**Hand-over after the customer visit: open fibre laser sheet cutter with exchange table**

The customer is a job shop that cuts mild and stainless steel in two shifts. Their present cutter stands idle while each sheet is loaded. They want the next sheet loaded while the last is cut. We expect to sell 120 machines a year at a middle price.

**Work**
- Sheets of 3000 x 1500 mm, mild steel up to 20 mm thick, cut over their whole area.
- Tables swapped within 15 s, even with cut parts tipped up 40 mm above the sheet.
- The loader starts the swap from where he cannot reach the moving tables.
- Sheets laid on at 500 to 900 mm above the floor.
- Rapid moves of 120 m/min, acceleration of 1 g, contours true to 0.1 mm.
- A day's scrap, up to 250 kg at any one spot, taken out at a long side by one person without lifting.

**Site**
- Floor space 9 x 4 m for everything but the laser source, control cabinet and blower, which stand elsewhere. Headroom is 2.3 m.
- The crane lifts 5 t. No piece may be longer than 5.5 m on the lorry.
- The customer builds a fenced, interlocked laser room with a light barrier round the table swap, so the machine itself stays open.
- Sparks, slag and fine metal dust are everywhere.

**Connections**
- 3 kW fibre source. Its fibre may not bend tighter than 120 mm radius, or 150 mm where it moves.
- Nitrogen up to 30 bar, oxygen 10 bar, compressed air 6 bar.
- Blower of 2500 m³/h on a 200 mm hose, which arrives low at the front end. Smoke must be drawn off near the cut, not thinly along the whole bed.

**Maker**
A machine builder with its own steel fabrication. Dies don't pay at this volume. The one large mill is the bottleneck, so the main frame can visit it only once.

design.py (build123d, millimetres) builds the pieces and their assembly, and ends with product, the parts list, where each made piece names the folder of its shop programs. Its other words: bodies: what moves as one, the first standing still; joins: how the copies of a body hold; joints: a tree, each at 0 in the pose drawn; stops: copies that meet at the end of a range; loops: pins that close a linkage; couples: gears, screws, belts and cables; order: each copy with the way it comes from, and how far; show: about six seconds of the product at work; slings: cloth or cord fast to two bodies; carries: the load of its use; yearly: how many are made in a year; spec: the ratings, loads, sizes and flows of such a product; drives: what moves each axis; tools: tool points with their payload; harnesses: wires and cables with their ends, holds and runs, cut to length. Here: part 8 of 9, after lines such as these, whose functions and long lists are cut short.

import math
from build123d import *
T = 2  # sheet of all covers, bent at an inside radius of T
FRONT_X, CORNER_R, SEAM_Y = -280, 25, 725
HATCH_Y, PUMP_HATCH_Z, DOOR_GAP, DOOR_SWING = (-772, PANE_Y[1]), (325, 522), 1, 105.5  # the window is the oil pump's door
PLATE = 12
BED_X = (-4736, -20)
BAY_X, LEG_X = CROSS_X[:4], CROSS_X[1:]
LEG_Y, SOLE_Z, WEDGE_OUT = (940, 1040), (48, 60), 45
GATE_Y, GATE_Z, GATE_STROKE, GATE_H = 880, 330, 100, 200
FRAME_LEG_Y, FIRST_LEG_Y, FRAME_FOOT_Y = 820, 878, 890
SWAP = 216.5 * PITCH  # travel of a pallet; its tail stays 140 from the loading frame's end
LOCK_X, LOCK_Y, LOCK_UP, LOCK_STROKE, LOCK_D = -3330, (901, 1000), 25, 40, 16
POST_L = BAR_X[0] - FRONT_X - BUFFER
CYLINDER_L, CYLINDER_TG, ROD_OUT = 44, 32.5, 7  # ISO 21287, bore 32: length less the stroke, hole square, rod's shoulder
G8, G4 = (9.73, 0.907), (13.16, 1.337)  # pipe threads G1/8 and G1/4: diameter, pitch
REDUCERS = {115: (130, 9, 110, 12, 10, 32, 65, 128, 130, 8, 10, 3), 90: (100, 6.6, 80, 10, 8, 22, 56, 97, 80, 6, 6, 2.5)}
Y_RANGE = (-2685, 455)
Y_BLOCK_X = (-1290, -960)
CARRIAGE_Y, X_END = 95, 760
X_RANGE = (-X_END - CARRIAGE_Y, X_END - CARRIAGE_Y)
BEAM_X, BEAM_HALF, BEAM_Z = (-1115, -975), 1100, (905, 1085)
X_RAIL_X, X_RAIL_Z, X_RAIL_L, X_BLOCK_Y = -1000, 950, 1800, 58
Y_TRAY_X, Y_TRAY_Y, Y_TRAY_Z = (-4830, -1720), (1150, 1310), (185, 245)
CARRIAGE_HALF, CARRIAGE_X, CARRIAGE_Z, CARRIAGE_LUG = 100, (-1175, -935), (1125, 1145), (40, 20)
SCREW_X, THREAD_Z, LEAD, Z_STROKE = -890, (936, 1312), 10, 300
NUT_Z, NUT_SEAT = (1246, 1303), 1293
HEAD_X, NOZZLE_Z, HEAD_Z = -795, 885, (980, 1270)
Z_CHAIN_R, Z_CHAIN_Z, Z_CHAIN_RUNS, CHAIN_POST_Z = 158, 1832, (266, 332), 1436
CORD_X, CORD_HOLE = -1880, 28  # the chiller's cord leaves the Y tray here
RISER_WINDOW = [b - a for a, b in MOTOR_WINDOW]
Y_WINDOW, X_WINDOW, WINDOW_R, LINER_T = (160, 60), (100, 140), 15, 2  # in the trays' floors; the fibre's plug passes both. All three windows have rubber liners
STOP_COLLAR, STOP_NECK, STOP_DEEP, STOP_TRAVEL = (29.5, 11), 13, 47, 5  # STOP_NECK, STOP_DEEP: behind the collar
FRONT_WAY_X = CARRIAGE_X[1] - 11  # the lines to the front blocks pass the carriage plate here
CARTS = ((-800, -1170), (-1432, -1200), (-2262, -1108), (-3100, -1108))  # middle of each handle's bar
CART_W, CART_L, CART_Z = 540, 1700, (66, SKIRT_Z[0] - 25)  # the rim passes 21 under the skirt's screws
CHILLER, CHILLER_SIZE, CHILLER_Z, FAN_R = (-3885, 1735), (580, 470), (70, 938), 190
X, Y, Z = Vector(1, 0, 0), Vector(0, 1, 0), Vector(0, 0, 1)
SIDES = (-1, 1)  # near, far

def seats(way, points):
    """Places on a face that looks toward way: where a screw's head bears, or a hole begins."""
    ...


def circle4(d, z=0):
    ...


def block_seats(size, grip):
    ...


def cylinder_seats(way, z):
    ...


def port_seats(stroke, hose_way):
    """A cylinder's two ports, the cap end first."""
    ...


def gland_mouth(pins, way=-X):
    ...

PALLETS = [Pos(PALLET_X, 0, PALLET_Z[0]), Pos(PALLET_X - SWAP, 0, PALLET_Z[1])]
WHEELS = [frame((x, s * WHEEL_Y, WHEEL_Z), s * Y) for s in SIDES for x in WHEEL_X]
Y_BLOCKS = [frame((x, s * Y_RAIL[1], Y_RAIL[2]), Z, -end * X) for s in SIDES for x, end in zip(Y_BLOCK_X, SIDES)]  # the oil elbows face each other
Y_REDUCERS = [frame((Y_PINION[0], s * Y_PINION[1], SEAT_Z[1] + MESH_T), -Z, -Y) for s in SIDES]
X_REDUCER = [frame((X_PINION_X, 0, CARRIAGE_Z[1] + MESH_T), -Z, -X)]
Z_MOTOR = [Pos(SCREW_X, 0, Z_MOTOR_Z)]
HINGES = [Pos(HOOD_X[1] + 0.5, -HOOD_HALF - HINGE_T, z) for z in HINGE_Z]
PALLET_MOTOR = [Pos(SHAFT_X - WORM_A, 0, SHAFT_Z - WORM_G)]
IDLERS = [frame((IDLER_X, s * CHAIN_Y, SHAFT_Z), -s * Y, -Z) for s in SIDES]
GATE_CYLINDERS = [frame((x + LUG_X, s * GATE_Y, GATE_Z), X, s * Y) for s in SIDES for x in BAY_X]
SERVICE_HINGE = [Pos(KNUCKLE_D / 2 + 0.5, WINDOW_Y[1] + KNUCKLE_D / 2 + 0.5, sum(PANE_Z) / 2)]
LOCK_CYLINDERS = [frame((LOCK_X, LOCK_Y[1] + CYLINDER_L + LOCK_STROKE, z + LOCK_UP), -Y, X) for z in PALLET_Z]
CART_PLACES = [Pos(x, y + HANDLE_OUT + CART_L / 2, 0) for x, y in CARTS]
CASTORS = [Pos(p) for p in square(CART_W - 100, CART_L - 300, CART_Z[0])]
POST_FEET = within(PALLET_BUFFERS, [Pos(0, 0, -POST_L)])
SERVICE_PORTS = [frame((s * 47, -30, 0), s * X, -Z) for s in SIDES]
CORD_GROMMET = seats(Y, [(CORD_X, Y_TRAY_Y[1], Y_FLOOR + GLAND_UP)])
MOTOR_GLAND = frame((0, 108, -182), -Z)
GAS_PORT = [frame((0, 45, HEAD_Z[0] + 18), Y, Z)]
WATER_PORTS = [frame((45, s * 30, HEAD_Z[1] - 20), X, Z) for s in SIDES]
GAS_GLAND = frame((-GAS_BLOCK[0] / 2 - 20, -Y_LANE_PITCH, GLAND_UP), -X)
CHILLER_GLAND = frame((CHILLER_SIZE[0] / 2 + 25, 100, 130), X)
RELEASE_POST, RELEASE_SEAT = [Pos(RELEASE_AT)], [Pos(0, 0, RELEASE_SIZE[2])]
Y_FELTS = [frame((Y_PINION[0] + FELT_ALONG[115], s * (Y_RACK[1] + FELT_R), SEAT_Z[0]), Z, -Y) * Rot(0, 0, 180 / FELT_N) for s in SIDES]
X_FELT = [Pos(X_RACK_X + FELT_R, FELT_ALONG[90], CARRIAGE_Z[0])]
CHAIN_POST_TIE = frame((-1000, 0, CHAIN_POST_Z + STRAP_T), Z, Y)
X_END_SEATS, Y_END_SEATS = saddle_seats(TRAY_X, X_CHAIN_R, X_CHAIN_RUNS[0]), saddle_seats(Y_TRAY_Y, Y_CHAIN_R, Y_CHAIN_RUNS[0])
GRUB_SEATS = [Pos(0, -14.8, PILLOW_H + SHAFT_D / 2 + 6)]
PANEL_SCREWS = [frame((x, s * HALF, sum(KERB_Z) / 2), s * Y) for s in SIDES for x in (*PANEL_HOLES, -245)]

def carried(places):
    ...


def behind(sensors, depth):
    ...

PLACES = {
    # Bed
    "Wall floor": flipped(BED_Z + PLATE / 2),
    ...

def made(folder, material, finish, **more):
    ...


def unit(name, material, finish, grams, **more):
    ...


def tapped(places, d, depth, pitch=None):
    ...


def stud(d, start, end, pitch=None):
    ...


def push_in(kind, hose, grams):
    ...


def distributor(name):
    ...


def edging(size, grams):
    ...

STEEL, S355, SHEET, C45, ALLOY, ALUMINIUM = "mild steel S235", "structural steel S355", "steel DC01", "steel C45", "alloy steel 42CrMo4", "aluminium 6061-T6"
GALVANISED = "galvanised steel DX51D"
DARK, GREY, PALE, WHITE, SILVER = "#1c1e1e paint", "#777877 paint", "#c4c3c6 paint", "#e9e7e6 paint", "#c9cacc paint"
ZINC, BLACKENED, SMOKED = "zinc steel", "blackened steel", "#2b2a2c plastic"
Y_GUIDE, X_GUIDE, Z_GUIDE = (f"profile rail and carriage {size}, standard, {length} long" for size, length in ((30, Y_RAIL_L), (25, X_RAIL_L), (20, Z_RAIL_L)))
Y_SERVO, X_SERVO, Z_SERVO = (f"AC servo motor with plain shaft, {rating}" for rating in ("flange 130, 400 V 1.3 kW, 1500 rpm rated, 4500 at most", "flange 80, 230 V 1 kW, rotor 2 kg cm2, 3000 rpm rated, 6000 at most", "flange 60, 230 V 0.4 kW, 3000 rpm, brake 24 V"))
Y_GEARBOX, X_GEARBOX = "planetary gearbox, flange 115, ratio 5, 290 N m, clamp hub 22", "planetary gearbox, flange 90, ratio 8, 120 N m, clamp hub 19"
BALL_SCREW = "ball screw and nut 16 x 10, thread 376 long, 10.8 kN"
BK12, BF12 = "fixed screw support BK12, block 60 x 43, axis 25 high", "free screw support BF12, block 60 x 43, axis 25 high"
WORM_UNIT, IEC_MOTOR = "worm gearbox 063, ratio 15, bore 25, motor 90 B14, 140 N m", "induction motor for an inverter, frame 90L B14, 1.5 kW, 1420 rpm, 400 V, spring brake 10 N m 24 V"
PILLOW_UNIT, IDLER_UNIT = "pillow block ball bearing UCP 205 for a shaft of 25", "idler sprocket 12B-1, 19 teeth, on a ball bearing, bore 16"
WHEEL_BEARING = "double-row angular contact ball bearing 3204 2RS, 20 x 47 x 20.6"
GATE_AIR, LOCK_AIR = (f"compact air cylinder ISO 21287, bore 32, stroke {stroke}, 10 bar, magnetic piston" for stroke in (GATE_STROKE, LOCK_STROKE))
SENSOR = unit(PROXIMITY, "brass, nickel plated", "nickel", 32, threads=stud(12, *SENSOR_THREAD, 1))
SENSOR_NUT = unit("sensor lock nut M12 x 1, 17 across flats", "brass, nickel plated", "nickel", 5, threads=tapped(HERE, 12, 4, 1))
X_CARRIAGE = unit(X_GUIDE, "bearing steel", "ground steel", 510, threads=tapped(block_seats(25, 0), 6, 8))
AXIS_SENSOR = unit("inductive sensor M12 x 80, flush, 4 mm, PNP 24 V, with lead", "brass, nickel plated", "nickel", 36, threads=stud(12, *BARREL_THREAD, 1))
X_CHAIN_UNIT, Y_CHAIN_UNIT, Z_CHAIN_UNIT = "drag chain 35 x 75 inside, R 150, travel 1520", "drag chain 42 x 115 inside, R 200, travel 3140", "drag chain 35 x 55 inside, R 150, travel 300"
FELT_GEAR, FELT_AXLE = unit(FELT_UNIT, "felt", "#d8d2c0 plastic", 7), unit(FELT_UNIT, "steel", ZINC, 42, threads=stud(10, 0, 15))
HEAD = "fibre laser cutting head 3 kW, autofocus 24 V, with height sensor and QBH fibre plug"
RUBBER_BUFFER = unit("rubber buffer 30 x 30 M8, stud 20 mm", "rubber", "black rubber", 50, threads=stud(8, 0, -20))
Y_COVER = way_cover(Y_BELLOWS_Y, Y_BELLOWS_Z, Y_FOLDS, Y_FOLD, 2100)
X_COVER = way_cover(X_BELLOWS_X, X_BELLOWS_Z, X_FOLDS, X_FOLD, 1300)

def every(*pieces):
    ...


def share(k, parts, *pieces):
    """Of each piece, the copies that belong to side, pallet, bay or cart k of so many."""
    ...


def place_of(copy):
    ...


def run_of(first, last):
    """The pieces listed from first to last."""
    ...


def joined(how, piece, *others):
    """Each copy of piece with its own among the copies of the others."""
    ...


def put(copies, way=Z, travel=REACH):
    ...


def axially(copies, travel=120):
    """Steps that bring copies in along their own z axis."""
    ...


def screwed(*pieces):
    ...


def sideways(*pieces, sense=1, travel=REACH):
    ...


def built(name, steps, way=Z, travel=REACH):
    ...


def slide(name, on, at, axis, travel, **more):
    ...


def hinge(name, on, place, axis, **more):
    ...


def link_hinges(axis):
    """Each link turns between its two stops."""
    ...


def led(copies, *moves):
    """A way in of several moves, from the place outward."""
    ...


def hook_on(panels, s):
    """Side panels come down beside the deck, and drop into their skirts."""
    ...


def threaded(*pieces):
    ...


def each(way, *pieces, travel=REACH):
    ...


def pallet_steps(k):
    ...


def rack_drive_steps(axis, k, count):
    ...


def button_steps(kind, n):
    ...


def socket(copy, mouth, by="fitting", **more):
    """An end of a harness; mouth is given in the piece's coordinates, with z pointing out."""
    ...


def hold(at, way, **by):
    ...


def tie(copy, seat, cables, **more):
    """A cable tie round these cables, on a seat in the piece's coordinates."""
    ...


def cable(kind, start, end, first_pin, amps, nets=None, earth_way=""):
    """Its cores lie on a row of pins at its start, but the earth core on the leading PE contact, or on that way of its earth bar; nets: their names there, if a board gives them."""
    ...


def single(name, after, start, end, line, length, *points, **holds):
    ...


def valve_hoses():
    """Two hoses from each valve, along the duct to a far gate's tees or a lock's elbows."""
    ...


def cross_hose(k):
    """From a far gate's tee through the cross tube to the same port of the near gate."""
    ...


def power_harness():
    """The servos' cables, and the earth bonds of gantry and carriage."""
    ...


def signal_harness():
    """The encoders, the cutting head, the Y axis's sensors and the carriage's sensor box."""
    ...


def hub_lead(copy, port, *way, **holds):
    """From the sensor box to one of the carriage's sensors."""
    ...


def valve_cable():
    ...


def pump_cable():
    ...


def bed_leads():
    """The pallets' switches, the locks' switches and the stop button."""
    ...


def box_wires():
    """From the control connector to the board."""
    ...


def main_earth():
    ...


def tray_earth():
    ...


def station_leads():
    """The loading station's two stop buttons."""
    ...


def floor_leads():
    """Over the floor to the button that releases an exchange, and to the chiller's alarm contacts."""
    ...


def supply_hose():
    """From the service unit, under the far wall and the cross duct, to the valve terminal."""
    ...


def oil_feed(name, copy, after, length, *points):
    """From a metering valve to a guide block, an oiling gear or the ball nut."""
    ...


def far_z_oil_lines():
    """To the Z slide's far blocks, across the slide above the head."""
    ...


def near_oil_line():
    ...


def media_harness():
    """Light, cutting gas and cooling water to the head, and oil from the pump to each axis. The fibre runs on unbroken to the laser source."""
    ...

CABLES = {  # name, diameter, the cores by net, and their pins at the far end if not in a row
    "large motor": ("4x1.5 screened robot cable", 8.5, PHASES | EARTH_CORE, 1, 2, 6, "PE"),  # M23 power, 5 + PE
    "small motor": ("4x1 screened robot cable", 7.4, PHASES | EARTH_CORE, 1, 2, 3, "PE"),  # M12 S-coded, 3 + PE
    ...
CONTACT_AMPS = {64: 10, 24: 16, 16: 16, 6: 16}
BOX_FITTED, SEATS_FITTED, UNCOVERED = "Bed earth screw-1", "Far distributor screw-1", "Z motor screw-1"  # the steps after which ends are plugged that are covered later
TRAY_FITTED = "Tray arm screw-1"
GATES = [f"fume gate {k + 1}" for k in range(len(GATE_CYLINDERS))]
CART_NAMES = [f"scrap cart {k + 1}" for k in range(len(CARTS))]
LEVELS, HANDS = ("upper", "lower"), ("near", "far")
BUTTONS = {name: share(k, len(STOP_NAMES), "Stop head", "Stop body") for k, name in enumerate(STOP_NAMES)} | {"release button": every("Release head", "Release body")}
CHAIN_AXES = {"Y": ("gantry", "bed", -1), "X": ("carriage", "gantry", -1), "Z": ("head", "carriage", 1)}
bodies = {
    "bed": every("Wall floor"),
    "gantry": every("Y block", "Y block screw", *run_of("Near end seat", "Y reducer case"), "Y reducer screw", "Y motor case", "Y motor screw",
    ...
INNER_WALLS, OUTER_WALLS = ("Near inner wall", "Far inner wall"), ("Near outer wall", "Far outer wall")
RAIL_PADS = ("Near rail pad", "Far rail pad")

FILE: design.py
WELDS = [  # a piece, and what it is welded to
    *[(piece, *INNER_WALLS) for piece in ("Wall floor", "Wall deck", "Bulkhead", "Front bulkhead", "Wall rib", "Tail plate", "Tail cap", "Bed ledge", "Lower bed ledge", "Chain guide", "Cylinder lug", "Take-up lug", "Idler shield", "Gate rail", "Gate guide")],
    *[(piece, *OUTER_WALLS) for piece in ("Wall floor", "Wall deck", "Tail plate", "Tail cap")],
    *[(piece, wall) for piece in ("Cross tube", "End wall", "Cross duct", "Front bar") for wall in INNER_WALLS],
    *[(piece, "Wall deck") for piece in ("Deck kerb", "Rack pad", "Stop block", "Bellows anchor", "Bellows runner")], ("Wall deck", *RAIL_PADS),
    *[(piece, "Cross duct") for piece in ("Duct cap", "Exhaust spigot", "Spark shield")],
    ("Frame track", "Frame ledge"), ("Bearing pad", "Front bar"), ("Slag roof", "Cross tube"), ("Lock block", "Far inner wall"),
    ("Bed leg", "Wall floor"), *[(piece, "Front leg", "Far front leg") for piece in ("Wall floor", "Front sole")],
    ("Frame post", "Frame top tube"), ("Frame top tube", "Frame end tube"), ("End stop", "Frame top tube"), ("Catch lug", "Pallet side"), ("Axle boss", "Pallet side"),
    ("Pallet end", "Pallet side"), ("Pallet brace", "Pallet side"), ("Slat holder", "Pallet end"), ("Chain dog", "Pallet side"), ("Calibration plate", "Pallet end"),
    ("Guard cheek", "Guard deck"), ("Tray arm", "Y chain tray"), ("Tray post", "X chain tray"), ("Chain riser", "X chain tray"), ("Riser foot", "Chain riser"),
    ("X tie comb", "X chain tray"), ("Y tie comb", "Y chain tray"), ("Hood back", "Hood"), ("Chain shelf", "Hood"), ("Chain shelf", "Hood back"),
    ("Tie lug", "Front bar"), ("X dog", "X end plate"), ("Interlock lug", "Hood"), ("Fibre lug", "Hood back"), ("Riser stay", "Chain riser"), ("Air bracket", "Y chain tray"),
    ("Door cap", "Hood door"), ("Cart handle", "Cart tray"), ("Castor fork", "Cart tray"), ("Rear cover back", "Near rear cover", "Far rear cover"), ("Release post", "Release foot"),
    *[(piece, "Front rim") for piece in ("Far front cover", "Front panel", "Front lid")],
    ("Service hinge leaf", "Front panel"), ("Service door leaf", "Window frame"), ("Pump box", "Front panel"), ("Pump box roof", "Pump box"),
]
LOCKED = [  # threads that turn or are knocked get thread locker
    ("Sprocket set screw", "Drive sprocket"), ("Wheel axle", "Axle boss"), ("Lock pin", "Lock cylinder rod"), ("Gate screw", "Gate cylinder rod"),
]
joins = [
    *[join for weld in WELDS for join in joined("weld", *weld)],
    *[["Hose duct-1", tube_copy, "weld"] for tube_copy in every("Cross tube")[:len(BAY_X)]],
    *[[dog, "Wall deck-2", "weld"] for dog in every("Y dog")],
    *[[f"Bed track-{2 * k + n}", f"{piece}-{k + 1}", "weld"] for k in range(2) for n, piece in enumerate(("Bed ledge", "Lower bed ledge"), 1)],
    *[[f"End stop-{k + 1}", f"Frame ledge-{2 * k + 1}", "weld"] for k in range(2)],
    *[[rail, on, "weld"] for rail, on in zip(every("Tie rail"), ("Cross duct-1", "Cross duct-1", "Wall floor-2"))],
    *[[copy, f"Frame cross tube-{n % 3 + 1}", "weld"] for n, copy in enumerate(every("Frame post", "Frame leg"))],
    *[[f"{piece}-{n}", f"Frame post-{post}", "weld"] for k in range(2) for piece, n, post in (
        ("Joint plate", k + 1, 3 * k + 1), *[("Frame side tube", 2 * k + bay, 3 * k + bay + end) for bay in (1, 2) for end in (0, 1)])],
    *[[f"Frame ledge-{2 * k + 1}", f"Frame top tube-{k + 1}", "weld"] for k in range(2)],
    *[[f"Frame ledge-{2 * k + 2}", tube_copy, "weld"] for k in range(2) for tube_copy in share(k, 2, "Frame side tube")],
    *[[f"Pallet end-{2 * k + end}", f"Pallet side-{2 * k + 3 - end}", "weld"] for k in range(2) for end in (1, 2)],
    *[[f"Switch flag-{k}", f"Pallet end-{2 * k}", "weld"] for k in (1, 2)],
    *[[holder, brace, "weld"] for k in range(2) for holder in share(k, 2, "Slat holder") for brace in share(k, 2, "Pallet brace")],  # the welds close the halving joints
    *[[slat, holder, "rests"] for k in range(2) for slat in share(k, 2, "Slat") for holder in share(k, 2, "Slat holder")],
    *[[sole, leg, "weld"] for sole, leg in zip(every("Leg sole", "Frame sole"), every("Bed leg") + [f"Frame leg-{n}" for n in (1, 4, 2, 3, 5, 6)])],
    *joined("rests", "Leg sole", "Levelling wedge"), *joined("rests", "Jack screw", "Jack pad"),
    *joined("press", "Wheel bearing outer", "Pallet wheel"), *joined("press", "Free support bearing", "Ball screw"),
    *joined("clamp", "Y reducer hub", "Y motor shaft"), *joined("clamp", "X reducer hub", "X motor shaft"),
    *joined("clamp", "Coupling", "Ball screw"), *joined("clamp", "Coupling", "Z motor shaft"),
    *joined("glue", "Lower bumper", "Free support"), *joined("glue", "Upper bumper", "Fixed support"),
    *joined("glue", "Door pane", "Hood door"), *joined("glue", "Front pane", "Window frame"),
    *joined("press", "Y pinion", "Y reducer shaft"), *joined("press", "X pinion", "X reducer shaft"), *joined("clamp", "Lock switch", "Lock cylinder"),
    *joined("glue", "Y tray liner", "Y chain tray"), *joined("glue", "X tray liner", "X chain tray"), *joined("glue", "Riser liner", "Chain riser"),
    *joined("snap", "Cord grommet", "Y chain tray"), *joined("snap", "Clean-out plug", "Front bulkhead"), *joined("glue", "Service door catch", "Front panel"),
    *joined("glue", "Y jack screw", "Near end seat", "Far end seat"),  # thread locker, once the mesh is set
    *[join for pair in LOCKED for join in joined("glue", *pair)],
    *joined("press", "Board standoff", "Junction box"), *joined("glue", "Cable seal", "Junction box"), *joined("glue", "Lid gasket", "Junction lid"),
]

LOCK_RANGES = ((0, LOCK_STROKE), (-LOCK_STROKE, 0))
joints = [
    slide("gantry", "bed", Y_BLOCKS[0].position, X, Y_RANGE),
    slide("carriage", "gantry", (X_RAIL_X, CARRIAGE_Y, BEAM_Z[1]), Y, X_RANGE),
    slide("head", "carriage", (SCREW_X, CARRIAGE_Y, NUT_SEAT), Z, (-Z_STROKE, 0), after={"upper lock": LOCK_STROKE, "upper pallet": -SWAP}),  # the full stroke reaches the lower pallet
    *[hinge(f"{hand} Y {part}", "gantry", place, Z) for hand, place in zip(HANDS, Y_REDUCERS) for part in ("pinion", "rotor")],
    *[hinge(f"X {part}", "carriage", carried(X_REDUCER)[0], Z) for part in ("pinion", "rotor")],
    hinge("Z screw", "carriage", carried(Z_MOTOR)[0], Z),
    *[hinge(f"{hand} Y oil gear", "gantry", place, Z) for hand, place in zip(HANDS, Y_FELTS)],
    hinge("X oil gear", "carriage", carried(X_FELT)[0], Z),
    slide("release post", "bed", RELEASE_POST[0].position, Y, (0, 500), loose=True),  # it stands free on the floor until it is anchored, tied only by its cable
    *[slide(name, "release post" if body in bodies["release post"] else "bed", place_of(body).position, -Plane(place_of(body)).z_dir, (0, STOP_TRAVEL), holds_by=[body, head]) for name, (head, body) in BUTTONS.items()],
    hinge("service door", "bed", SERVICE_HINGE[0], Z, range=(0, DOOR_SWING), holds_by=["Service door catch-1", "Window frame-1"]),
    hinge("hood door", "carriage", carried(HINGES)[0], -Z, range=(0, 180), holds_by=["Door catch-1", "Hood door-1"]),
    slide("upper pallet", "bed", PALLETS[0].position, X, (-SWAP, 0), after={"upper lock": LOCK_STROKE}, lifts_off=True),
    slide("lower pallet", "bed", PALLETS[1].position, X, (0, SWAP), lifts_off=True),
    *[hinge(f"pallet wheel {n + 1}", f"{LEVELS[n // len(WHEELS)]} pallet", place, Y) for n, place in enumerate(PLACES["Pallet wheel"])],
    hinge("chain shaft", "bed", PLACES["Cross shaft"][0], Y),
    hinge("worm", "bed", PALLET_MOTOR[0], Z),
    *[hinge(f"{hand} idler", "bed", place, Y) for hand, place in zip(HANDS, IDLERS)],
    *[slide(f"{level} lock", "bed", place.position, Y, travel) for level, place, travel in zip(LEVELS, LOCK_CYLINDERS, LOCK_RANGES)],
    *[slide(gate, "bed", place.position, X, (0, GATE_STROKE)) for gate, place in zip(GATES, GATE_CYLINDERS)],
    *[slide(cart, "bed", place.position, -Y, (0, CART_L + 400), loose=True) for cart, place in zip(CART_NAMES, CART_PLACES)],  # they roll on the floor, unguided
    slide("chiller", "bed", (*CHILLER, 0), Y, (0, 500), loose=True),  # it stands free on the floor, tied only by its cord and hoses
    *[hinge(f"castor {n + 1}", CART_NAMES[n // len(CASTORS)], place, X) for n, place in enumerate(PLACES["Castor wheel"])],
    *[joint for axis in CHAIN_AXES for joint in link_hinges(axis)],
]

LOCK_PANEL, LOCK_PANEL_SCREWS = "Side panel-3", every("Cladding screw")[len(PANEL_SCREWS) // 2:][:3]  # over the hand holes in the far wall
order = [
    put(every("Levelling wedge", "Jack pad")),
    *built("bed weldment", [
        put("Near inner wall-1"), *each(Y, "Cross tube", "End wall", "Cross duct", "Front bar", "Far inner wall", "Lock block"), *each(-Z, "Wall floor"),
        *sideways("Bulkhead"), *sideways("Front bulkhead"), *sideways("Wall rib"), *sideways("Take-up lug"), *sideways(*OUTER_WALLS), *sideways("Duct cap"), *axially(every("Gate rail", "Gate guide"), 100), *each(Z, "Cylinder lug", "Hose duct"), *axially(every("Tie rail", "Tie lug"), 50),
        *each(-X, "Bed ledge", "Lower bed ledge", "Bed track", "Chain guide", "Tail plate", travel=5000), *each(X, "Exhaust spigot"),
        *each(Z, "Idler shield", "Tail cap", "Wall deck", "Deck kerb", "Bellows runner", "Bearing pad", *RAIL_PADS, "Rack pad", "Stop block", "Y dog", "Bellows anchor", "Slag roof", "Spark shield"),
        *each(-Z, "Bed leg", "Front leg", "Far front leg", "Front sole", "Jack screw"), put(every("Leg sole")[:-2], -Z)]),
    *each(X, "Oil pump", "Pump screw", "Clean-out plug"),
    *[led(share(k, 2, "Fume gate"), -148 * X, 12 * Z, -20 * s * Y, 148 * X, -72 * Z, -200 * s * Y, 700 * Z) for k, s in enumerate(SIDES)],
    *[led(share(k, 2, "Gate cylinder", "Gate cylinder rod"), 25 * Z, -200 * s * Y, 700 * Z) for k, s in enumerate(SIDES)],
    led(every("Gate cylinder screw"), -20 * X, -100 * Z, 150 * X),
    *axially(every("Gate screw"), 25),
    *axially(every("Gate elbow", "Gate tee"), 15),
    *each(X, "Valve terminal", "Valve terminal screw", "Pallet connector", "Connector screw"),
    *built("junction box", [
        put("Junction box-1"), put(every("Board standoff"), -X), put("Cable seal-1", X), put("Control connector-1", -Y), *screwed("Control connector screw"), *each(X, "Distribution board", "Board screw")], X),
    put("Earth lock washer-1", X), *screwed("Junction box screw", "Bed earth screw"),
    led(every("Channel floor"), -100 * Z, BED_X[0] * X), *axially(every("Channel floor screw"), 20),
    *[led(f"{hand.title()} spatter screen-1", -s * Y, 700 * Z) for hand, s in zip(HANDS, SIDES)], *screwed("Screen screw"),
    *built("exchange drive", [
        put("Cross shaft-1"), put("Worm box key-1"), put(every(*run_of("Worm box case", "Worm box worm")), Y),
        *[put(share(k, 2, "Pillow block", "Pillow block ring"), s * Y) for k, s in enumerate(SIDES)],
        put(every("Shaft key")), *sideways("Drive sprocket"), *screwed("Sprocket set screw"), *[led(screw, 4.5 * Plane(place_of(screw)).z_dir, -10 * Plane(place_of(screw)).y_dir, -100 * X) for screw in every("Pillow set screw")],
        put(every("Pallet motor case", "Pallet motor shaft"), -Z), *each(Z, "Pallet motor bolt", travel=25)]),
    *each(-X, "Worm box bolt", "Pillow block bolt", "Switch bracket", "Switch bracket screw", "Buffer post", "Pallet buffer"),
    *[put(share(k, 2, piece), s * Y, 100) for piece in ("Pallet sensor", "Pallet sensor nut") for k, s in enumerate(SIDES)],
    *built("loading frame", [
        *each(Z, "Frame cross tube", "Frame post", "Frame side tube", "Frame top tube", "Frame end tube"), *each(X, "Frame ledge", "Joint plate", "Frame track", "End stop", "End buffer"),
        *each(-Z, "Frame leg", "Frame sole", "Levelling foot"), put(every("Leg sole")[-2:], -Z), *each(Z, "Foot nut", travel=50),
        *built("lower pallet", pallet_steps(1), X, 3500)], -X),
    *screwed("Frame bolt"),
    *sideways("Take-up block"), *each(Z, "Idler spacer"), put(every("Idler sprocket", "Idler inner ring")), *[led(bolt, -150 * s * Y, 400 * Z) for bolt, s in zip(every("Idler bolt"), SIDES)],
    threaded("Roller chain"),
    *[step for k, s in enumerate(SIDES) for step in (
        {"group": f"{HANDS[k]} take-up", "steps": [put(share(k, 2, "Take-up screw")), put(share(k, 2, "Take-up nut"), -X)]}, led(f"@{HANDS[k]} take-up", 60 * X, 50 * s * Y, -50 * X, 300 * s * Y))],
    *[led(f"{hand.title()} idler guard-1", Z, -10 * s * Y, 300 * Z) for hand, s in zip(HANDS, SIDES)], *screwed("Idler guard screw"),
    *[led(guard, -46 * X, -26 * s * Y, -57 * X, -28 * s * Y, 400 * Z) for guard, s in zip(every("Sprocket guard"), SIDES)], *axially(every("Sprocket guard screw"), 60),
    *built("upper pallet", pallet_steps(0)),
    *[step for k, level in enumerate(LEVELS) for step in built(f"{level} lock", [
        put(share(k, 2, "Lock cylinder", "Lock cylinder rod")), put(share(k, 2, "Lock switch"), Y), put(share(k, 2, "Lock pin"), -Y), put(share(k, 2, "Lock elbow"), -X)], Y)],
    *screwed("Lock screw"),
    *sideways("Frame side cover"), *each(-X, "Frame end cover"), *axially(every("Frame cover screw"), 15),
    *sideways("Side skirt"), hook_on(share(0, 2, "Side panel"), -1), hook_on("Side panel-4", 1),
    *each(Z, "Y rail", "Y rail screw", "Y rack", "Y rack screw"), *axially(every("Y buffer"), 30),
    *[led(every("Y block")[k::2], (FRONT_X - x) * X, 200 * Z) for k, x in enumerate(Y_BLOCK_X)],
    *[step for k, hand in enumerate(HANDS) for step in built(f"{hand} end seat", [put(f"{hand.title()} end seat-1"), put(share(k, 2, "Y oil axle", "Y oil gear"), -Z)])],
    *each(Z, "Y block screw", "Bellows link"), *axially(every("Link screw"), 25),
    put("Earth lock washer-2"), *each(Z, "Y sensor", "Y sensor nut", "Gantry earth screw", *run_of("Near distributor", "Far distributor screw")),
    *rack_drive_steps("Y", 0, 2), *rack_drive_steps("Y", 1, 2), *screwed("Y mesh screw", "Y jack screw"),
    *each(Z, "Rear Y bellows", "Front Y bellows"),
    *[step for k, hand in enumerate(HANDS) for step in built(f"{hand} bellows guard", [put(share(k, 2, piece)) for piece in ("Guard deck", "Guard cheek")])],
    *axially(every("Anchor screw", "Y bellows screw"), 15),
    put("Beam-1"), *screwed("Beam screw", "X rail", "X rail screw", "X rack", "X rack screw"), *each(-Y, "X block", "Far front block", "Near front block"), *axially(every("X buffer"), 30),
    *built("carriage plate", [put("Carriage plate-1"), put(every("X oil axle", "X oil gear"), -Z)]), put("Z base-1", X), *screwed("X block screw", "Z base screw"),
    put("Earth lock washer-3"), *each(Z, "X sensor", "X sensor nut", "Carriage earth screw"), *each(-X, "Z sensor", "Z sensor nut", "Sensor box", "Sensor box screw", "X distributor", "X distributor screw", travel=200),
    *rack_drive_steps("X", 0, 1), *screwed("X mesh screw", "Z rail", "Z rail screw"), *each(Z, "Z block"),
    *built("Z screw", [
        put(every("Ball screw", "Ball nut")), *each(-Z, "Nut housing", "Lower bumper"), *each(Z, "Ball nut screw", "Upper bumper"),
        put(every("Fixed support", "Fixed support rings")), put(every("Free support", "Free support bearing"), -Z), *each(Z, "Bearing lock nut", "Coupling")], X),
    *screwed("Support screw"), *each(Z, "Z motor plate", "Motor plate screw"), put(every("Z motor case", "Z motor shaft")), *each(Z, "Z motor screw", "Chain post"), *axially(every("Chain post screw"), 40),
    *each(X, "Z slide", "Z block screw", "Nut housing screw", "Chain mast", "Mast screw", "Z distributor", "Z distributor screw"), *each(-Y, "Z dog", "Z dog screw", travel=200),
    *built("cutting head", [put(every(*run_of("Head body", "Ceramic lock ring"), "Fibre plug")), put("Nozzle-1", -Z), *screwed("Gas elbow", "Water elbow")], X), *screwed("Head screw"),
    *[step for k, hand in enumerate(HANDS) for step in built(f"{hand} end plate", [put(share(k, 2, piece)) for piece in ("X end plate", "X dog")])],
    *screwed("X end plate screw"), *each(Z, "Near X bellows", "Far X bellows"), *axially(every("X bellows screw", "X bellows end screw"), 15),
    *sideways("Near end box", "Far end box"), *screwed("End box screw"),
    *built("X tray", [*each(Z, "X chain tray", "X tie comb"), *each(-Z, "Tray post", "Chain riser", "Riser foot"), put("Riser stay-1", X), put("X tray liner-1")], -X),
    *screwed("Tray post screw", "Stay screw"), led("Riser liner-1", 40 * Y, -200 * X),
    *built("hood", [put("Hood-1"), put("Chain shelf-1", Y), *screwed("Shelf screw"), *each(-Z, "Interlock lug", "Hood back"), put("Fibre lug-1", Y)]), put("Door interlock-1", X), put("Interlock nut-1", -X, 70),
    *axially(["Hood screw-1"]), led(every("Hood screw")[2:], 30 * Z, -400 * Y),
    *built("junction lid", [put("Junction lid-1"), put("Lid gasket-1", -X)], X), *axially(every("Lid screw"), 15),
    *built("front cover", [
        put("Front panel-1"), put("Pump box-1", -X), *each(Z, "Pump box roof", "Far front cover", "Front rim", "Front lid"),
        put("Service door catch-1", X), *built("service door", [put("Window frame-1", X), put(every("Service hinge leaf", "Service door leaf"), Y)], X), put("Front pane-1", X),
        *each(-Z, "Front skirt", "Corner skirt"), *each(Z, "Front seam screw", travel=15),
        *button_steps("Stop", 1)], X),
    *built("near rear cover", [put("Near rear cover-1"), put("Rear cover back-1", -X), *button_steps("Stop", 2)], -Y),
    *built("far rear cover", [put("Far rear cover-1"), put("Rear cover back-2", -X), *button_steps("Stop", 3)], Y),
    *axially([screw for screw in every("Cladding screw") if screw not in LOCK_PANEL_SCREWS], 20),
    *built("Y tray", [
        *each(Z, "Tray arm", "Y chain tray", "Y tie comb", "Air bracket", "Y tray liner", "Axis connector", "Signal connector", "Station connector", "Gas panel", "Tray unit screw"),
        *built("air supply", [put("Air service unit-1"), *screwed("Dump valve", "Supply elbow", "Supply fitting")], Y),
        put("Earth lock washer-4", Y), *each(Y, "Service unit screw", "Tray earth screw", "Cord grommet")], Y), *screwed("Tray arm screw"),
    *[step for axis in "YXZ" for step in (
        threaded(f"{axis} chain bracket", f"{axis} chain end"), *axially(every(f"{axis} chain end screw", f"{axis} chain screw"), 60),
        *[{"put": every(f"{axis} chain link")[k::2], "in_place": "threaded"} for k in (1, 0)])],  # each chain comes linked, is fed in whole and snaps into its brackets
    *[step for k, cart in enumerate(CART_NAMES) for step in built(cart, [
        put(f"Cart tray-{k + 1}"), put(f"Cart handle-{k + 1}", -Y), put(share(k, len(CARTS), "Castor fork", "Castor wheel"), -Z)], -Y)],
    put(every(*run_of("Chiller cabinet", "Chiller switch"))),
    *built("release post", [*each(Z, "Release foot", "Release post"), *button_steps("Release", 1)]),
    hook_on(LOCK_PANEL, 1), *axially(LOCK_PANEL_SCREWS, 20),  # once the locks' and the pallets' switches are set
    put("Drive lid-1"), *screwed("Drive lid screw"),
    *built("hood side", [put("Hood side-1"), put("Door catch-1", -Y), *axially(every("Catch screw"), 15)], Y, 300), *axially(["Hood screw-2", *every("Hood side screw")]),
    *built("hood door", [put("Hood door-1"), put("Door cap-1"), put("Door pane-1", -X), put(every("Hinge leaf", "Door leaf"), -Y), *screwed("Door screw")], X), *screwed("Hinge screw"),
]

# Supplies. The control cabinet (380 V three-phase, 40 A), the laser source and the blower stand apart and are left out.
# Axis connector: near and far Y motor 400 V 5.1 A each, X motor 230 V 5.7 A, Z motor 230 V 2.8 A and its brake 24 V 0.3 A, all from the servo drives; chiller 230 V 14 A.
# Earth: 10 mm2 from the cabinet to the bed and to the Y tray, and 4 mm2 each from the axis connector to the gantry and the carriage.
# Every earth core ends on its plugs' leading PE contacts; in the axis connector each has a screw of its own on the earth bar.
# Signal connector, from the drives and the controller: four encoders 5 V 0.2 A; at 24 V the head 1.5 A, the gas panel 1 A, nine axis sensors and the door interlock.
# Pallet connector, from an inverter: pallet motor 400 V 3.4 A, and its spring brake 24 V 1 A, which stops the pallets in about 110 mm.
# Station connector, 24 V: two stop buttons to the safety relay, the exchange's release button on its post, and the chiller's flow and temperature contacts, which stop the beam.
# Control connector, 24 V 1.9 A: distribution board, and from it valve terminal, oil pump, pallet and lock switches. The stop button's two channels go to the safety relay.
# Air, 6 bar from the works: supply elbow, dump valve, service unit, valve terminal. Valves 1 to 4 each move the two gates of a bay, 5 and 6 the locks.
# Oxygen 10 bar and nitrogen 30 bar from bottles: gas panel, hose, head, nozzle. Water 3 bar, about 3 L/min: chiller, head, fibre plug, chiller.
# Oil, 15 bar in pulses: pump, far distributor, and from it the near, X and Z distributors, which meter it to twelve guide blocks, three racks and the ball nut.
harnesses = [
    power_harness(),
    signal_harness(),
    media_harness(),
    single("Pallet motor cable", "Worm box bolt-1", socket("Pallet connector-1", gland_mouth(6), "heavy-duty 6", drawn="Pallet connector-1", amps=CONTACT_AMPS[6]),
           socket("Pallet motor case-1", MOTOR_GLAND, "lead"), cable("braked motor", "connector", "pallet motor", 1, 3.4), 345),
    single("Gas panel cable", TRAY_FITTED, socket("Signal connector-1", gland_mouth(64, X), "heavy-duty 64", drawn="Signal connector-1", amps=CONTACT_AMPS[64], fitted_in_place=True),
           socket("Gas panel-1", GAS_GLAND, "lead"), cable("gas", "connector", "gas panel", 43, 1), 93.5),
    single("Chiller cord", "Chiller cabinet-1", socket("Axis connector-1", gland_mouth(24, X), "heavy-duty 24", drawn="Axis connector-1", amps=CONTACT_AMPS[24], fitted_in_place=True),
           socket("Chiller cabinet-1", CHILLER_GLAND, "lead"), cable("chiller", "connector", "chiller", 21, 14, earth_way=7), 107,
           "grommet", 2320, (CORD_X + 60, Y_TRAY_Y[1] + 250, 20), (CORD_X - 340, CHILLER[1] - 30, 20), grommet=hold(CORD_GROMMET[0].position + 6 * Y, Y, by="Cord grommet-1")),
    floor_leads(),
    main_earth(),
    tray_earth(),
    station_leads(),
    pump_cable(),
    valve_cable(),
    box_wires(),
    bed_leads(),
    hub_lead("X sensor-3", 2, 120),
    hub_lead("X sensor-1", 1, 101),
    hub_lead("Z sensor-1", 0, 120),
    hub_lead("X sensor-2", 3, 138),
    hub_lead("Z sensor-2", 4, 130),
    hub_lead("Z sensor-3", 6, 150),
    hub_lead("Door interlock-1", 7, 235, (CHAIN_POST_TIE.position.X, CARRIAGE_Y - 55, CHAIN_POST_Z - 10), "post", 310, (CHAIN_POST_TIE.position.X + 15, CARRIAGE_Y + 65, CHAIN_POST_Z + 10),
             post=tie("Chain post-1", CHAIN_POST_TIE, [{"d": CABLES["axis sensor"][1]}], after="Chain post screw-1")),
    supply_hose(),
    valve_hoses(),
    *[cross_hose(k) for k in range(2 * len(BAY_X))],
    near_oil_line(),
    *[oil_feed(f"{hand.title()} distributor", copy, SEATS_FITTED, length) for k, hand in enumerate(HANDS) for copy, length in zip(share(k, 2, "Y oil axle", "Y block"), (210, 105))],
    oil_feed("Near distributor", "Y block-2", SEATS_FITTED, 215, (BEAM_X[0] + 5, place_of("Y block-2").position.Y, BEAM_Z[0] - 15)),  # under the beam
    oil_feed("Far distributor", "Y block-4", SEATS_FITTED, 180),
    *[oil_feed("X distributor", copy, "X buffer-1", length) for copy, length in zip(every("X block"), (170, 145))],
    oil_feed("X distributor", "X oil axle-1", "X distributor screw-1", 170),
    *[oil_feed("X distributor", f"{hand.title()} front block-1", "X distributor screw-1", length, *[(FRONT_WAY_X, CARRIAGE_Y + 3 * s, z) for z in (CARRIAGE_Z[1] + 10, CARRIAGE_Z[0])])
      for hand, s, length in zip(HANDS, SIDES, (315, 305))],
    *[oil_feed("Z distributor", copy, "Z distributor screw-1", *way) for copy, *way in (
        ("Z block-1", 95), ("Z block-2", 180), ("Ball nut-1", 240, (HEAD_X, CARRIAGE_Y - 65, 1270)))],
    far_z_oil_lines(),
]

product = {
    "name": "Fibre laser sheet cutter 3000 x 1500 with exchange pallets",
    "yearly": 120,
    "pieces": {
        "Wall floor": made("wall_floor", STEEL, DARK),
        "Near inner wall": made("near_inner_wall", STEEL, DARK),
        "Far inner wall": made("far_inner_wall", STEEL, DARK),
        "Near outer wall": made("near_outer_wall", STEEL, DARK),
        "Far outer wall": made("far_outer_wall", STEEL, DARK),
        "Wall deck": made("wall_deck", STEEL, DARK),
        "Deck kerb": made("deck_kerb", STEEL, DARK),
        "Bulkhead": made("bulkhead", STEEL, DARK),
        "Front bulkhead": made("front_bulkhead", STEEL, DARK),
        "Wall rib": made("wall_rib", STEEL, DARK),
        "Tail plate": made("tail_plate", STEEL, DARK),
        "Tail cap": made("tail_cap", STEEL, DARK),
        "Cross tube": made("cross_tube", STEEL, DARK),
        "End wall": made("end_wall", STEEL, DARK),
        "Cross duct": made("cross_duct", STEEL, DARK),
        "Duct cap": made("duct_cap", STEEL, DARK),
        "Channel floor": made("channel_floor", GALVANISED, ZINC),
        "Channel floor screw": {"bought": "ISO7380 M6x12", "finish": ZINC},
        "Exhaust spigot": made("exhaust_spigot", STEEL, DARK),
        "Front bar": made("front_bar", STEEL, DARK, threads=tapped(POST_FEET, 12, 30)),
        "Bearing pad": made("bearing_pad", STEEL, DARK),
        "Buffer post": made("buffer_post", C45, BLACKENED, threads=stud(12, -POST_L, -POST_L - 20)),
        "Near rail pad": made("near_rail_pad", STEEL, DARK),
        "Far rail pad": made("far_rail_pad", STEEL, DARK),
        "Rack pad": made("rack_pad", STEEL, DARK),
        "Stop block": made("stop_block", STEEL, DARK),
        "Bellows anchor": made("bellows_anchor", STEEL, DARK),
        "Bellows runner": made("bellows_runner", STEEL, DARK),
        "Bed ledge": made("bed_ledge", STEEL, DARK),
        "Lower bed ledge": made("lower_bed_ledge", STEEL, DARK),
        "Chain guide": made("chain_guide", STEEL, DARK),
        "Slag roof": made("slag_roof", STEEL, DARK),
        "Spark shield": made("spark_shield", STEEL, DARK),
        "Lock block": made("lock_block", STEEL, DARK),
        "Cylinder lug": made("cylinder_lug", STEEL, DARK),
        "Hose duct": made("hose_duct", STEEL, DARK),
        "Take-up lug": made("take_up_lug", STEEL, DARK),
        "Idler shield": made("idler_shield", STEEL, DARK),
        "Gate rail": made("gate_rail", STEEL, DARK),
        "Y dog": made("y_dog", STEEL, DARK),
        "Tie rail": made("tie_rail", STEEL, DARK),
        "Tie lug": made("tie_lug", STEEL, DARK),
        "Bed leg": made("bed_leg", STEEL, DARK),
        "Leg sole": made("leg_sole", STEEL, DARK),
        "Front leg": made("front_leg", STEEL, DARK),
        "Far front leg": made("far_front_leg", STEEL, DARK),
        "Front sole": made("front_sole", STEEL, DARK),
        "Jack pad": made("jack_pad", C45, BLACKENED),
        "Jack screw": {"bought": "ISO4026 M20x40"},
        "Levelling wedge": unit("levelling wedge 150 x 100 x 48, 2500 kg", "cast iron", DARK, 3960),
        "Oil pump": unit("lubrication pump 2 L tank, 24 V 25 W, 15 bar", "aluminium and plastic", "grey paint", 2500),
        "Pump screw": {"bought": "ISO4762 M6x12"},
        "Clean-out plug": unit("blanking plug for a 125 mm hole in 12 mm plate", "silicone", "black rubber", 120),
        "Gate guide": made("gate_guide", STEEL, DARK),
        "Fume gate": made("fume_gate", STEEL, ZINC),
        "Gate cylinder": unit(GATE_AIR, "aluminium", "aluminium", 459, threads=tapped(cylinder_seats(-Z, 0), 6, 12) + tapped(port_seats(GATE_STROKE, Y), G8[0], 7, G8[1])),
        "Gate cylinder rod": unit(GATE_AIR, "stainless steel", "stainless steel", 117, threads=tapped([Pos(0, 0, CYLINDER_L + GATE_STROKE + ROD_OUT)], 8, 14)),
        "Gate cylinder screw": {"bought": "ISO4017 M6x16"},
        "Gate screw": {"bought": "ISO4017 M8x12"},
        "Near spatter screen": made("near_spatter_screen", GALVANISED, ZINC),
        "Far spatter screen": made("far_spatter_screen", GALVANISED, ZINC),
        "Screen screw": {"bought": "ISO7380 M6x12", "finish": ZINC},
        "Lock cylinder": unit(LOCK_AIR, "aluminium", "aluminium", 350, threads=tapped(port_seats(LOCK_STROKE, Y), G8[0], 7, G8[1])),
        "Lock cylinder rod": unit(LOCK_AIR, "stainless steel", "stainless steel", 73, threads=tapped([Pos(0, 0, CYLINDER_L + LOCK_STROKE + ROD_OUT)], 8, 14)),
        "Lock pin": made("lock_pin", C45, BLACKENED, threads=stud(8, 0, -12)),
        "Lock screw": {"bought": "ISO4762 M5x100"},
        "Lock switch": unit("reed switch 24 V with clamp for a cylinder's T-slot", "plastic", "black plastic", 1.4),
        "Air service unit": unit("air service unit G1/4, filter-regulator, lubricator, 800 L/min", "aluminium, zinc and pc", "grey paint", 400, threads=tapped(SERVICE_PORTS, G4[0], 9, G4[1])),
        "Service unit screw": {"bought": "ISO4762 M5x12"},
        "Dump valve": unit("lockable hand dump valve 3/2, G1/4, male outlet, 10 bar", "aluminium", "#b03028 paint", 130, threads=stud(G4[0], 0, -8, G4[1]) + tapped([Pos(0, 0, 48)], G4[0], 9, G4[1])),
        "Supply elbow": push_in("elbow G1/4", 8, 22),
        "Supply fitting": push_in("straight fitting G1/4", 8, 16),
        "Valve terminal": unit("valve terminal, six 5/2 solenoid valves 24 V 3 W, push-in 8 in and 6 out, throttle silencers, D-sub 9, 8 bar", "aluminium and pa6", "aluminium", 1150),
        "Valve terminal screw": {"bought": "ISO4762 M5x30"},
        "Gate elbow": push_in("elbow G1/8", 6, 13),
        "Gate tee": push_in("branch tee G1/8", 6, 17),
        "Lock elbow": push_in("elbow G1/8", 6, 13),
        "Switch bracket": made("switch_bracket", STEEL, ZINC),
        "Switch bracket screw": {"bought": "ISO4762 M8x20"},
        "Pallet sensor": SENSOR,
        "Pallet sensor nut": SENSOR_NUT,
        "Junction box": made("junction_box", SHEET, PALE),
        "Junction box screw": {"bought": "ISO4762 M5x10"},
        "Cable seal": made("cable_seal", "rubber NBR", "black rubber"),
        "Board standoff": {"bought": "STANDOFF M3x10"},
        "Distribution board": made("distribution_board", "FR4", "green plastic"),
        "Board screw": {"bought": "ISO4762 M3x8"},
        "Control connector": unit("heavy-duty connector, 24 pins 16 A, bulkhead housing 24B, inlet of the 24 V supply", "aluminium and pc", "grey paint", 280),
        "Control connector screw": {"bought": "TAPPING 4.2x9.5"},
        "Bed earth screw": {"bought": "ISO4017 M6x12", "finish": ZINC},
        "Earth lock washer": unit("toothed lock washer DIN 6797 A 6.4", "spring steel", ZINC, 0.3),
        "Junction lid": made("junction_lid", SHEET, PALE),
        "Lid gasket": made("lid_gasket", "foam", "black rubber"),
        "Lid screw": {"bought": "TAPPING 4.2x9.5"},
        "Frame cross tube": made("frame_cross_tube", STEEL, DARK),
        "Frame post": made("frame_post", STEEL, DARK),
        "Frame side tube": made("frame_side_tube", STEEL, DARK),
        "Frame top tube": made("frame_top_tube", STEEL, PALE),
        "Frame end tube": made("frame_end_tube", STEEL, PALE),
        "Frame ledge": made("frame_ledge", STEEL, DARK),
        "Frame leg": made("frame_leg", STEEL, DARK),
        "Frame sole": made("frame_sole", STEEL, DARK, threads=tapped([Pos(0, FRAME_FOOT_Y, SOLE_Z[1])], 20, PLATE)),
        "Joint plate": made("joint_plate", STEEL, DARK),
        "End stop": made("end_stop", STEEL, DARK),
        "End buffer": RUBBER_BUFFER,
        "Frame bolt": {"bought": "ISO4017 M12x25"},
        "Levelling foot": unit("levelling foot M20 x 78, steel base 70, 2000 kg", "steel", BLACKENED, 750, threads=stud(20, 36, 100)),
        "Foot nut": {"bought": "ISO4032 M20"},
        "Bed track": made("bed_track", S355, "steel"),
        "Frame track": made("frame_track", S355, "steel"),
        "Frame side cover": made("frame_side_cover", SHEET, PALE),
        "Frame end cover": made("frame_end_cover", SHEET, PALE),
        "Frame cover screw": {"bought": "ISO7380 M4x8", "finish": ZINC},
        "Pallet side": made("pallet_side", STEEL, SILVER),
        "Pallet end": made("pallet_end", STEEL, SILVER),
        "Pallet brace": made("pallet_brace", STEEL, SILVER),
        "Slat holder": made("slat_holder", STEEL, SILVER),
        "Chain dog": made("chain_dog", "structural steel S355", SILVER),
        "Catch lug": made("catch_lug", STEEL, SILVER),
        "Axle boss": made("axle_boss", S355, SILVER),
        "Switch flag": made("switch_flag", STEEL, SILVER),
        "Calibration plate": made("calibration_plate", STEEL, SILVER),
        "Slat": made("slat", STEEL, "steel"),
        "Pallet wheel": made("pallet_wheel", C45, BLACKENED),
        "Wheel bearing outer": unit(WHEEL_BEARING, "bearing steel", "ground steel", 110),
        "Wheel bearing inner": unit(WHEEL_BEARING, "bearing steel", "ground steel", 50),
        "Wheel axle": made("wheel_axle", C45, BLACKENED),
        "Cross shaft": made("cross_shaft", C45, "steel"),
        "Shaft key": unit("parallel key DIN 6885 A 8 x 7 x 32", C45, "steel", 13),
        "Worm box key": unit("parallel key DIN 6885 A 8 x 7 x 80", C45, "steel", 34),
        "Worm box case": unit(WORM_UNIT, "aluminium", "blue paint", 3720),

        "Worm box wheel": unit(WORM_UNIT, "cast iron and bronze", "steel", 870),
        "Worm box worm": unit(WORM_UNIT, "case-hardening steel", "steel", 744),
        "Worm box bolt": {"bought": "ISO4017 M8x25"},
        "Pallet motor case": unit(IEC_MOTOR, "aluminium and steel", "blue paint", 17150, threads=tapped(seats(Z, circle4(115)), 8, 14)),
        "Pallet motor shaft": unit(IEC_MOTOR, C45, "steel", 1350),
        "Pallet motor bolt": {"bought": "ISO4017 M8x20"},
        "Pallet connector": unit("heavy-duty connector, 6 pins 16 A and leading PE, surface housing 6B with gland, inlet of the 400 V supply", "aluminium and pc", "grey paint", 290),
        "Connector screw": {"bought": "ISO4762 M5x10"},
        "Pillow block": unit(PILLOW_UNIT, "cast iron", "green paint", 680),
        "Pillow block ring": unit(PILLOW_UNIT, "bearing steel", "ground steel", 110, threads=tapped(GRUB_SEATS, 6, 6)),
        "Pillow set screw": {"bought": "ISO4026 M6x6"},
        "Pillow block bolt": {"bought": "ISO4017 M10x35"},
        "Drive sprocket": unit("sprocket 12B-1, 19 teeth, bore 25, keyway 8", C45, "steel", 1650, threads=tapped(seats(-X, [(-40, 0, 18)]), 8, 27.5)),
        "Sprocket set screw": {"bought": "ISO4026 M8x25"},
        "Idler sprocket": unit(IDLER_UNIT, C45, "steel", 780),
        "Idler inner ring": unit(IDLER_UNIT, "bearing steel", "ground steel", 35),
        "Idler spacer": made("idler_spacer", C45, BLACKENED),
        "Idler bolt": {"bought": "ISO4017 M16x65"},
        "Take-up block": made("take_up_block", STEEL, ZINC),
        "Take-up screw": {"bought": "ISO4017 M10x80"},
        "Take-up nut": {"bought": "ISO4032 M10"},
        "Near idler guard": made("near_idler_guard", SHEET, DARK),
        "Far idler guard": made("far_idler_guard", SHEET, DARK),
        "Idler guard screw": {"bought": "ISO7380 M6x12"},
        "Sprocket guard": made("sprocket_guard", SHEET, DARK),
        "Sprocket guard screw": {"bought": "ISO7380 M6x12"},
        "Roller chain": unit("roller chain 12B-1, simplex, straight plates, 496 pitches", "steel", "grey steel", 12000),
        "Pallet buffer": RUBBER_BUFFER,
        "Y rail": unit(Y_GUIDE, "bearing steel", "ground steel", 16450),
        "Y rail screw": {"bought": "ISO4762 M8x25"},
        "Y block": unit(Y_GUIDE, "bearing steel", "ground steel", 880, threads=tapped(block_seats(30, 0), 8, 10)),
        "Y block screw": {"bought": "ISO4762 M8x25"},
        "Y rack": unit("ground rack module 2, 24 x 24, 3250 long", C45, "ground steel", 13100),
        "Y rack screw": {"bought": "ISO4762 M6x30"},
        "Y buffer": RUBBER_BUFFER,
        "Rear Y bellows": Y_COVER,
        "Front Y bellows": Y_COVER,
        "Anchor screw": {"bought": "ISO4762 M5x8"},
        "Near end seat": made("near_end_seat", ALUMINIUM, "aluminium"),
        "Far end seat": made("far_end_seat", ALUMINIUM, "aluminium"),
        "Y sensor": AXIS_SENSOR,
        "Y sensor nut": SENSOR_NUT,
        "Gantry earth screw": {"bought": "ISO4017 M6x12", "finish": ZINC},
        "Near distributor": distributor("Near distributor"),
        "Near distributor screw": {"bought": "ISO4762 M5x25"},
        "Far distributor": distributor("Far distributor"),
        "Far distributor screw": {"bought": "ISO4762 M5x25"},
        "Y oil axle": FELT_AXLE,
        "Y mesh plate": made("y_mesh_plate", STEEL, BLACKENED),
        "Y mesh screw": {"bought": "ISO4762 M8x30"},
        "Y jack screw": {"bought": "ISO4026 M6x16"},
        "Y reducer case": unit(Y_GEARBOX, "steel and aluminium", "grey paint", 6084, threads=tapped(seats(-Z, circle4(145, -REDUCERS[115][7])), 8, 16)),
        "Y reducer shaft": unit(Y_GEARBOX, ALLOY, "steel", 810),
        "Y reducer hub": unit(Y_GEARBOX, "steel", "steel", 468),
        "Y reducer screw": {"bought": "ISO4762 M8x20"},
        "Y motor case": unit(Y_SERVO, "aluminium and steel", "black paint", 5829),
        "Y motor shaft": unit(Y_SERVO, C45, "steel", 690),
        "Y motor screw": {"bought": "ISO4762 M8x25"},
        "Y pinion": made("y_pinion", ALLOY, "ground steel"),
        "Y oil gear": FELT_GEAR,
        "Bellows link": made("bellows_link", STEEL, DARK),
        "Link screw": {"bought": "ISO7380 M6x16"},
        "Y bellows screw": {"bought": "ISO4762 M5x10"},
        "Guard deck": made("guard_deck", SHEET, PALE),
        "Guard cheek": made("guard_cheek", SHEET, PALE),
        "Tray arm": made("tray_arm", STEEL, GREY),
        "Tray arm screw": {"bought": "ISO4017 M8x20"},
        "Y chain tray": made("y_chain_tray", SHEET, GREY),
        "Y tie comb": made("y_tie_comb", STEEL, GREY),
        "Air bracket": made("air_bracket", STEEL, GREY),
        "Tray earth screw": {"bought": "ISO4017 M6x12", "finish": ZINC},
        "Y tray liner": edging(Y_WINDOW, 12),
        "Cord grommet": unit("strain relief grommet for a 28 mm hole, cable 9.5", "rubber", "black rubber", 8),
        "Y chain end": unit(Y_CHAIN_UNIT, "pa6 glass filled", "black plastic", 270, threads=tapped(behind(Y_END_SEATS, T), 4, 10)),
        "Y chain end screw": {"bought": "ISO7380 M4x10"},
        "Axis connector": unit("heavy-duty connector, 24 pins 16 A and leading PE with an 8-way earth bar, surface housing 24B with two glands, inlet of the 230 V and 400 V supply", "aluminium and pc", "grey paint", 620),
        "Signal connector": unit("heavy-duty connector, 64 pins 10 A and leading PE, surface housing 24B with two glands", "aluminium and pc", "grey paint", 600),
        "Station connector": unit("heavy-duty connector, 16 pins 16 A, surface housing 16B with two glands, inlet of the 24 V supply", "aluminium and pc", "grey paint", 480),
        "Gas panel": unit("cutting gas valve block 24 V 20 W: oxygen solenoid and proportional valve 10 bar, nitrogen solenoid 30 bar, check valves, relief 33 bar", "aluminium and brass", "aluminium", 2100),
        "Tray unit screw": {"bought": "TAPPING 4.2x9.5"},
        "Y chain link": unit(Y_CHAIN_UNIT, "pa6 glass filled", "black plastic", 185),
        "Y chain bracket": unit(Y_CHAIN_UNIT, "pa6 glass filled", "black plastic", 160),
        "Y chain screw": {"bought": "ISO7380 M6x16"},
        "Beam": made("beam", "aluminium A356", "aluminium"),
        "Beam screw": {"bought": "ISO4762 M12x45"},
        "X rail": unit(X_GUIDE, "bearing steel", "ground steel", 5780),
        "X rail screw": {"bought": "ISO4762 M6x25"},
        "X rack": unit("ground rack module 2, 24 x 24, 1750 long", C45, "ground steel", 7050),
        "X rack screw": {"bought": "ISO4762 M6x30"},
        "X buffer": RUBBER_BUFFER,
        "X end plate": made("x_end_plate", STEEL, DARK),
        "X dog": made("x_dog", STEEL, DARK),
        "X end plate screw": {"bought": "ISO4762 M6x16"},
        "Near X bellows": X_COVER,
        "Far X bellows": X_COVER,
        "X bellows end screw": {"bought": "ISO4762 M5x8"},
        "Near end box": made("near_end_box", SHEET, WHITE),
        "Far end box": made("far_end_box", SHEET, WHITE),
        "End box screw": {"bought": "ISO7380 M6x16"},
        "Drive lid": made("drive_lid", SHEET, WHITE),
        "Drive lid screw": {"bought": "TAPPING 4.2x9.5"},
        "X chain tray": made("x_chain_tray", SHEET, WHITE),
        "X tie comb": made("x_tie_comb", STEEL, WHITE),
        "X chain end": unit(X_CHAIN_UNIT, "pa6 glass filled", "black plastic", 260, threads=tapped(behind(X_END_SEATS, T), 4, 12)),
        "X chain end screw": {"bought": "ISO7380 M4x10"},
        "Tray post": made("tray_post", STEEL, WHITE),
        "Tray post screw": {"bought": "ISO4017 M8x20"},
        "Chain riser": made("chain_riser", SHEET, WHITE),
        "Riser stay": made("riser_stay", STEEL, WHITE),
        "Stay screw": {"bought": "ISO7380 M6x20"},
        "X tray liner": edging(X_WINDOW, 12),
        "Riser liner": edging(RISER_WINDOW, 45),
        "Riser foot": made("riser_foot", STEEL, WHITE),
        "X chain link": unit(X_CHAIN_UNIT, "pa6 glass filled", "black plastic", 165),
        "X chain bracket": unit(X_CHAIN_UNIT, "pa6 glass filled", "black plastic", 130),
        "X chain screw": {"bought": "ISO7380 M6x16"},
        "X block": X_CARRIAGE,
        "Near front block": X_CARRIAGE,
        "Far front block": X_CARRIAGE,
        "X block screw": {"bought": "ISO4762 M6x20"},
        "Carriage plate": made("carriage_plate", ALUMINIUM, "aluminium"),
        "X mesh plate": made("x_mesh_plate", STEEL, BLACKENED),
        "X mesh screw": {"bought": "ISO4762 M6x25"},
        "X reducer case": unit(X_GEARBOX, "steel and aluminium", "grey paint", 2886, threads=tapped(seats(-Z, circle4(90, -REDUCERS[90][7])), 6, 12)),
        "X reducer shaft": unit(X_GEARBOX, ALLOY, "steel", 290),
        "X reducer hub": unit(X_GEARBOX, "steel", "steel", 222),
        "X reducer screw": {"bought": "ISO4762 M6x16"},
        "X motor case": unit(X_SERVO, "aluminium and steel", "black paint", 2460),
        "X motor shaft": unit(X_SERVO, C45, "steel", 340),
        "X motor screw": {"bought": "ISO4762 M6x16"},
        "X pinion": made("x_pinion", ALLOY, "ground steel"),
        "X oil gear": FELT_GEAR,
        "X bellows screw": {"bought": "ISO4762 M5x12"},
        "Z base": made("z_base", ALUMINIUM, "aluminium"),
        "Z base screw": {"bought": "ISO4762 M8x30"},
        "X sensor": AXIS_SENSOR,
        "X sensor nut": SENSOR_NUT,
        "Z sensor": AXIS_SENSOR,
        "Z sensor nut": SENSOR_NUT,
        "Sensor box": unit("sensor distribution box 24 V, eight sockets M8, with lead", "pbt", "#d8701c plastic", 85),
        "Sensor box screw": {"bought": "ISO4762 M4x30"},
        "Carriage earth screw": {"bought": "ISO4017 M6x12", "finish": ZINC},
        "X distributor": distributor("X distributor"),
        "X distributor screw": {"bought": "ISO4762 M5x25"},
        "X oil axle": FELT_AXLE,
        "Z rail": unit(Z_GUIDE, "bearing steel", "ground steel", 1060),
        "Z rail screw": {"bought": "ISO4762 M5x20"},
        "Fixed support": unit(BK12, C45, BLACKENED, 361),
        "Fixed support rings": unit(BK12, "bearing steel", "ground steel", 39),
        "Bearing lock nut": unit("precision lock nut M12 x 1", "steel", BLACKENED, 20, threads=tapped([Pos(0, 0, -34)], 12, 10, 1)),
        "Free support": unit(BF12, C45, BLACKENED, 258),
        "Free support bearing": unit(BF12, "bearing steel", "ground steel", 20),
        "Support screw": {"bought": "ISO4762 M6x50"},
        "Ball screw": unit(BALL_SCREW, "bearing steel", "bright steel", 640, threads=stud(12, THREAD_Z[1] + 32, THREAD_Z[1] + 46, 1)),
        "Lower bumper": unit("polyurethane bumper ring 32 x 17 x 4", "rubber PU", "black rubber", 3),
        "Upper bumper": unit("polyurethane bumper ring 28 x 21 x 11", "rubber PU", "black rubber", 4),
        "Coupling": unit("bellows coupling 10 N m, 40 x 44, clamp hubs, bores 10 and 14", "aluminium hubs, stainless steel bellows", "aluminium", 94),
        "Z motor plate": made("z_motor_plate", ALUMINIUM, "aluminium"),
        "Motor plate screw": {"bought": "ISO4762 M8x30"},
        "Z motor case": unit(Z_SERVO, "aluminium and steel", "black paint", 1357),
        "Z motor shaft": unit(Z_SERVO, C45, "steel", 203),
        "Z motor screw": {"bought": "ISO4762 M5x20"},
        "Chain post": made("chain_post", STEEL, ZINC),
        "Chain post screw": {"bought": "ISO4762 M6x16"},
        "Z chain link": unit(Z_CHAIN_UNIT, "pa6 glass filled", "black plastic", 125),
        "Z chain bracket": unit(Z_CHAIN_UNIT, "pa6 glass filled", "black plastic", 110),
        "Z chain screw": {"bought": "ISO7380 M6x16"},
        "Z block": unit(Z_GUIDE, "bearing steel", "ground steel", 300, threads=tapped(block_seats(20, 0), 5, 6)),
        "Z block screw": {"bought": "ISO4762 M5x16"},
        "Z slide": made("z_slide", ALUMINIUM, "aluminium"),
        "Ball nut": unit(BALL_SCREW, "bearing steel", "grey steel", 241),
        "Ball nut screw": {"bought": "ISO4762 M5x20"},
        "Nut housing": made("nut_housing", ALUMINIUM, "aluminium"),
        "Nut housing screw": {"bought": "ISO4762 M6x20"},
        "Chain mast": made("chain_mast", STEEL, ZINC),
        "Mast screw": {"bought": "ISO4762 M6x16"},
        "Z chain end": unit(Z_CHAIN_UNIT, "pa6 glass filled", "black plastic", 110),
        "Z chain end screw": {"bought": "ISO7380 M6x16"},
        "Z dog": made("z_dog", STEEL, ZINC),
        "Z dog screw": {"bought": "ISO4762 M5x20"},
        "Z distributor": distributor("Z distributor"),
        "Z distributor screw": {"bought": "ISO4762 M5x25"},
        "Head body": unit(HEAD, "aluminium", "black paint", 5200, threads=tapped(GAS_PORT + WATER_PORTS, G4[0], 12, G4[1])),
        "Head drawer": unit(HEAD, "aluminium", "aluminium", 160),
        "Protective window": unit(HEAD, "quartz glass", "clear", 17),
        "Lens": unit(HEAD, "quartz glass", "clear", 13),
        "Ceramic ring": unit(HEAD, "alumina", "white plastic", 22, threads=tapped(seats(-Z, [(0, 0, 15)]), 11, 8, 1)),
        "Ceramic lock ring": unit(HEAD, "stainless steel", "stainless steel", 55),
        "Nozzle": made("nozzle", "copper", "copper", threads=stud(11, 15, 21, 1)),
        "Fibre plug": unit(HEAD, "stainless steel", "stainless steel", 450),
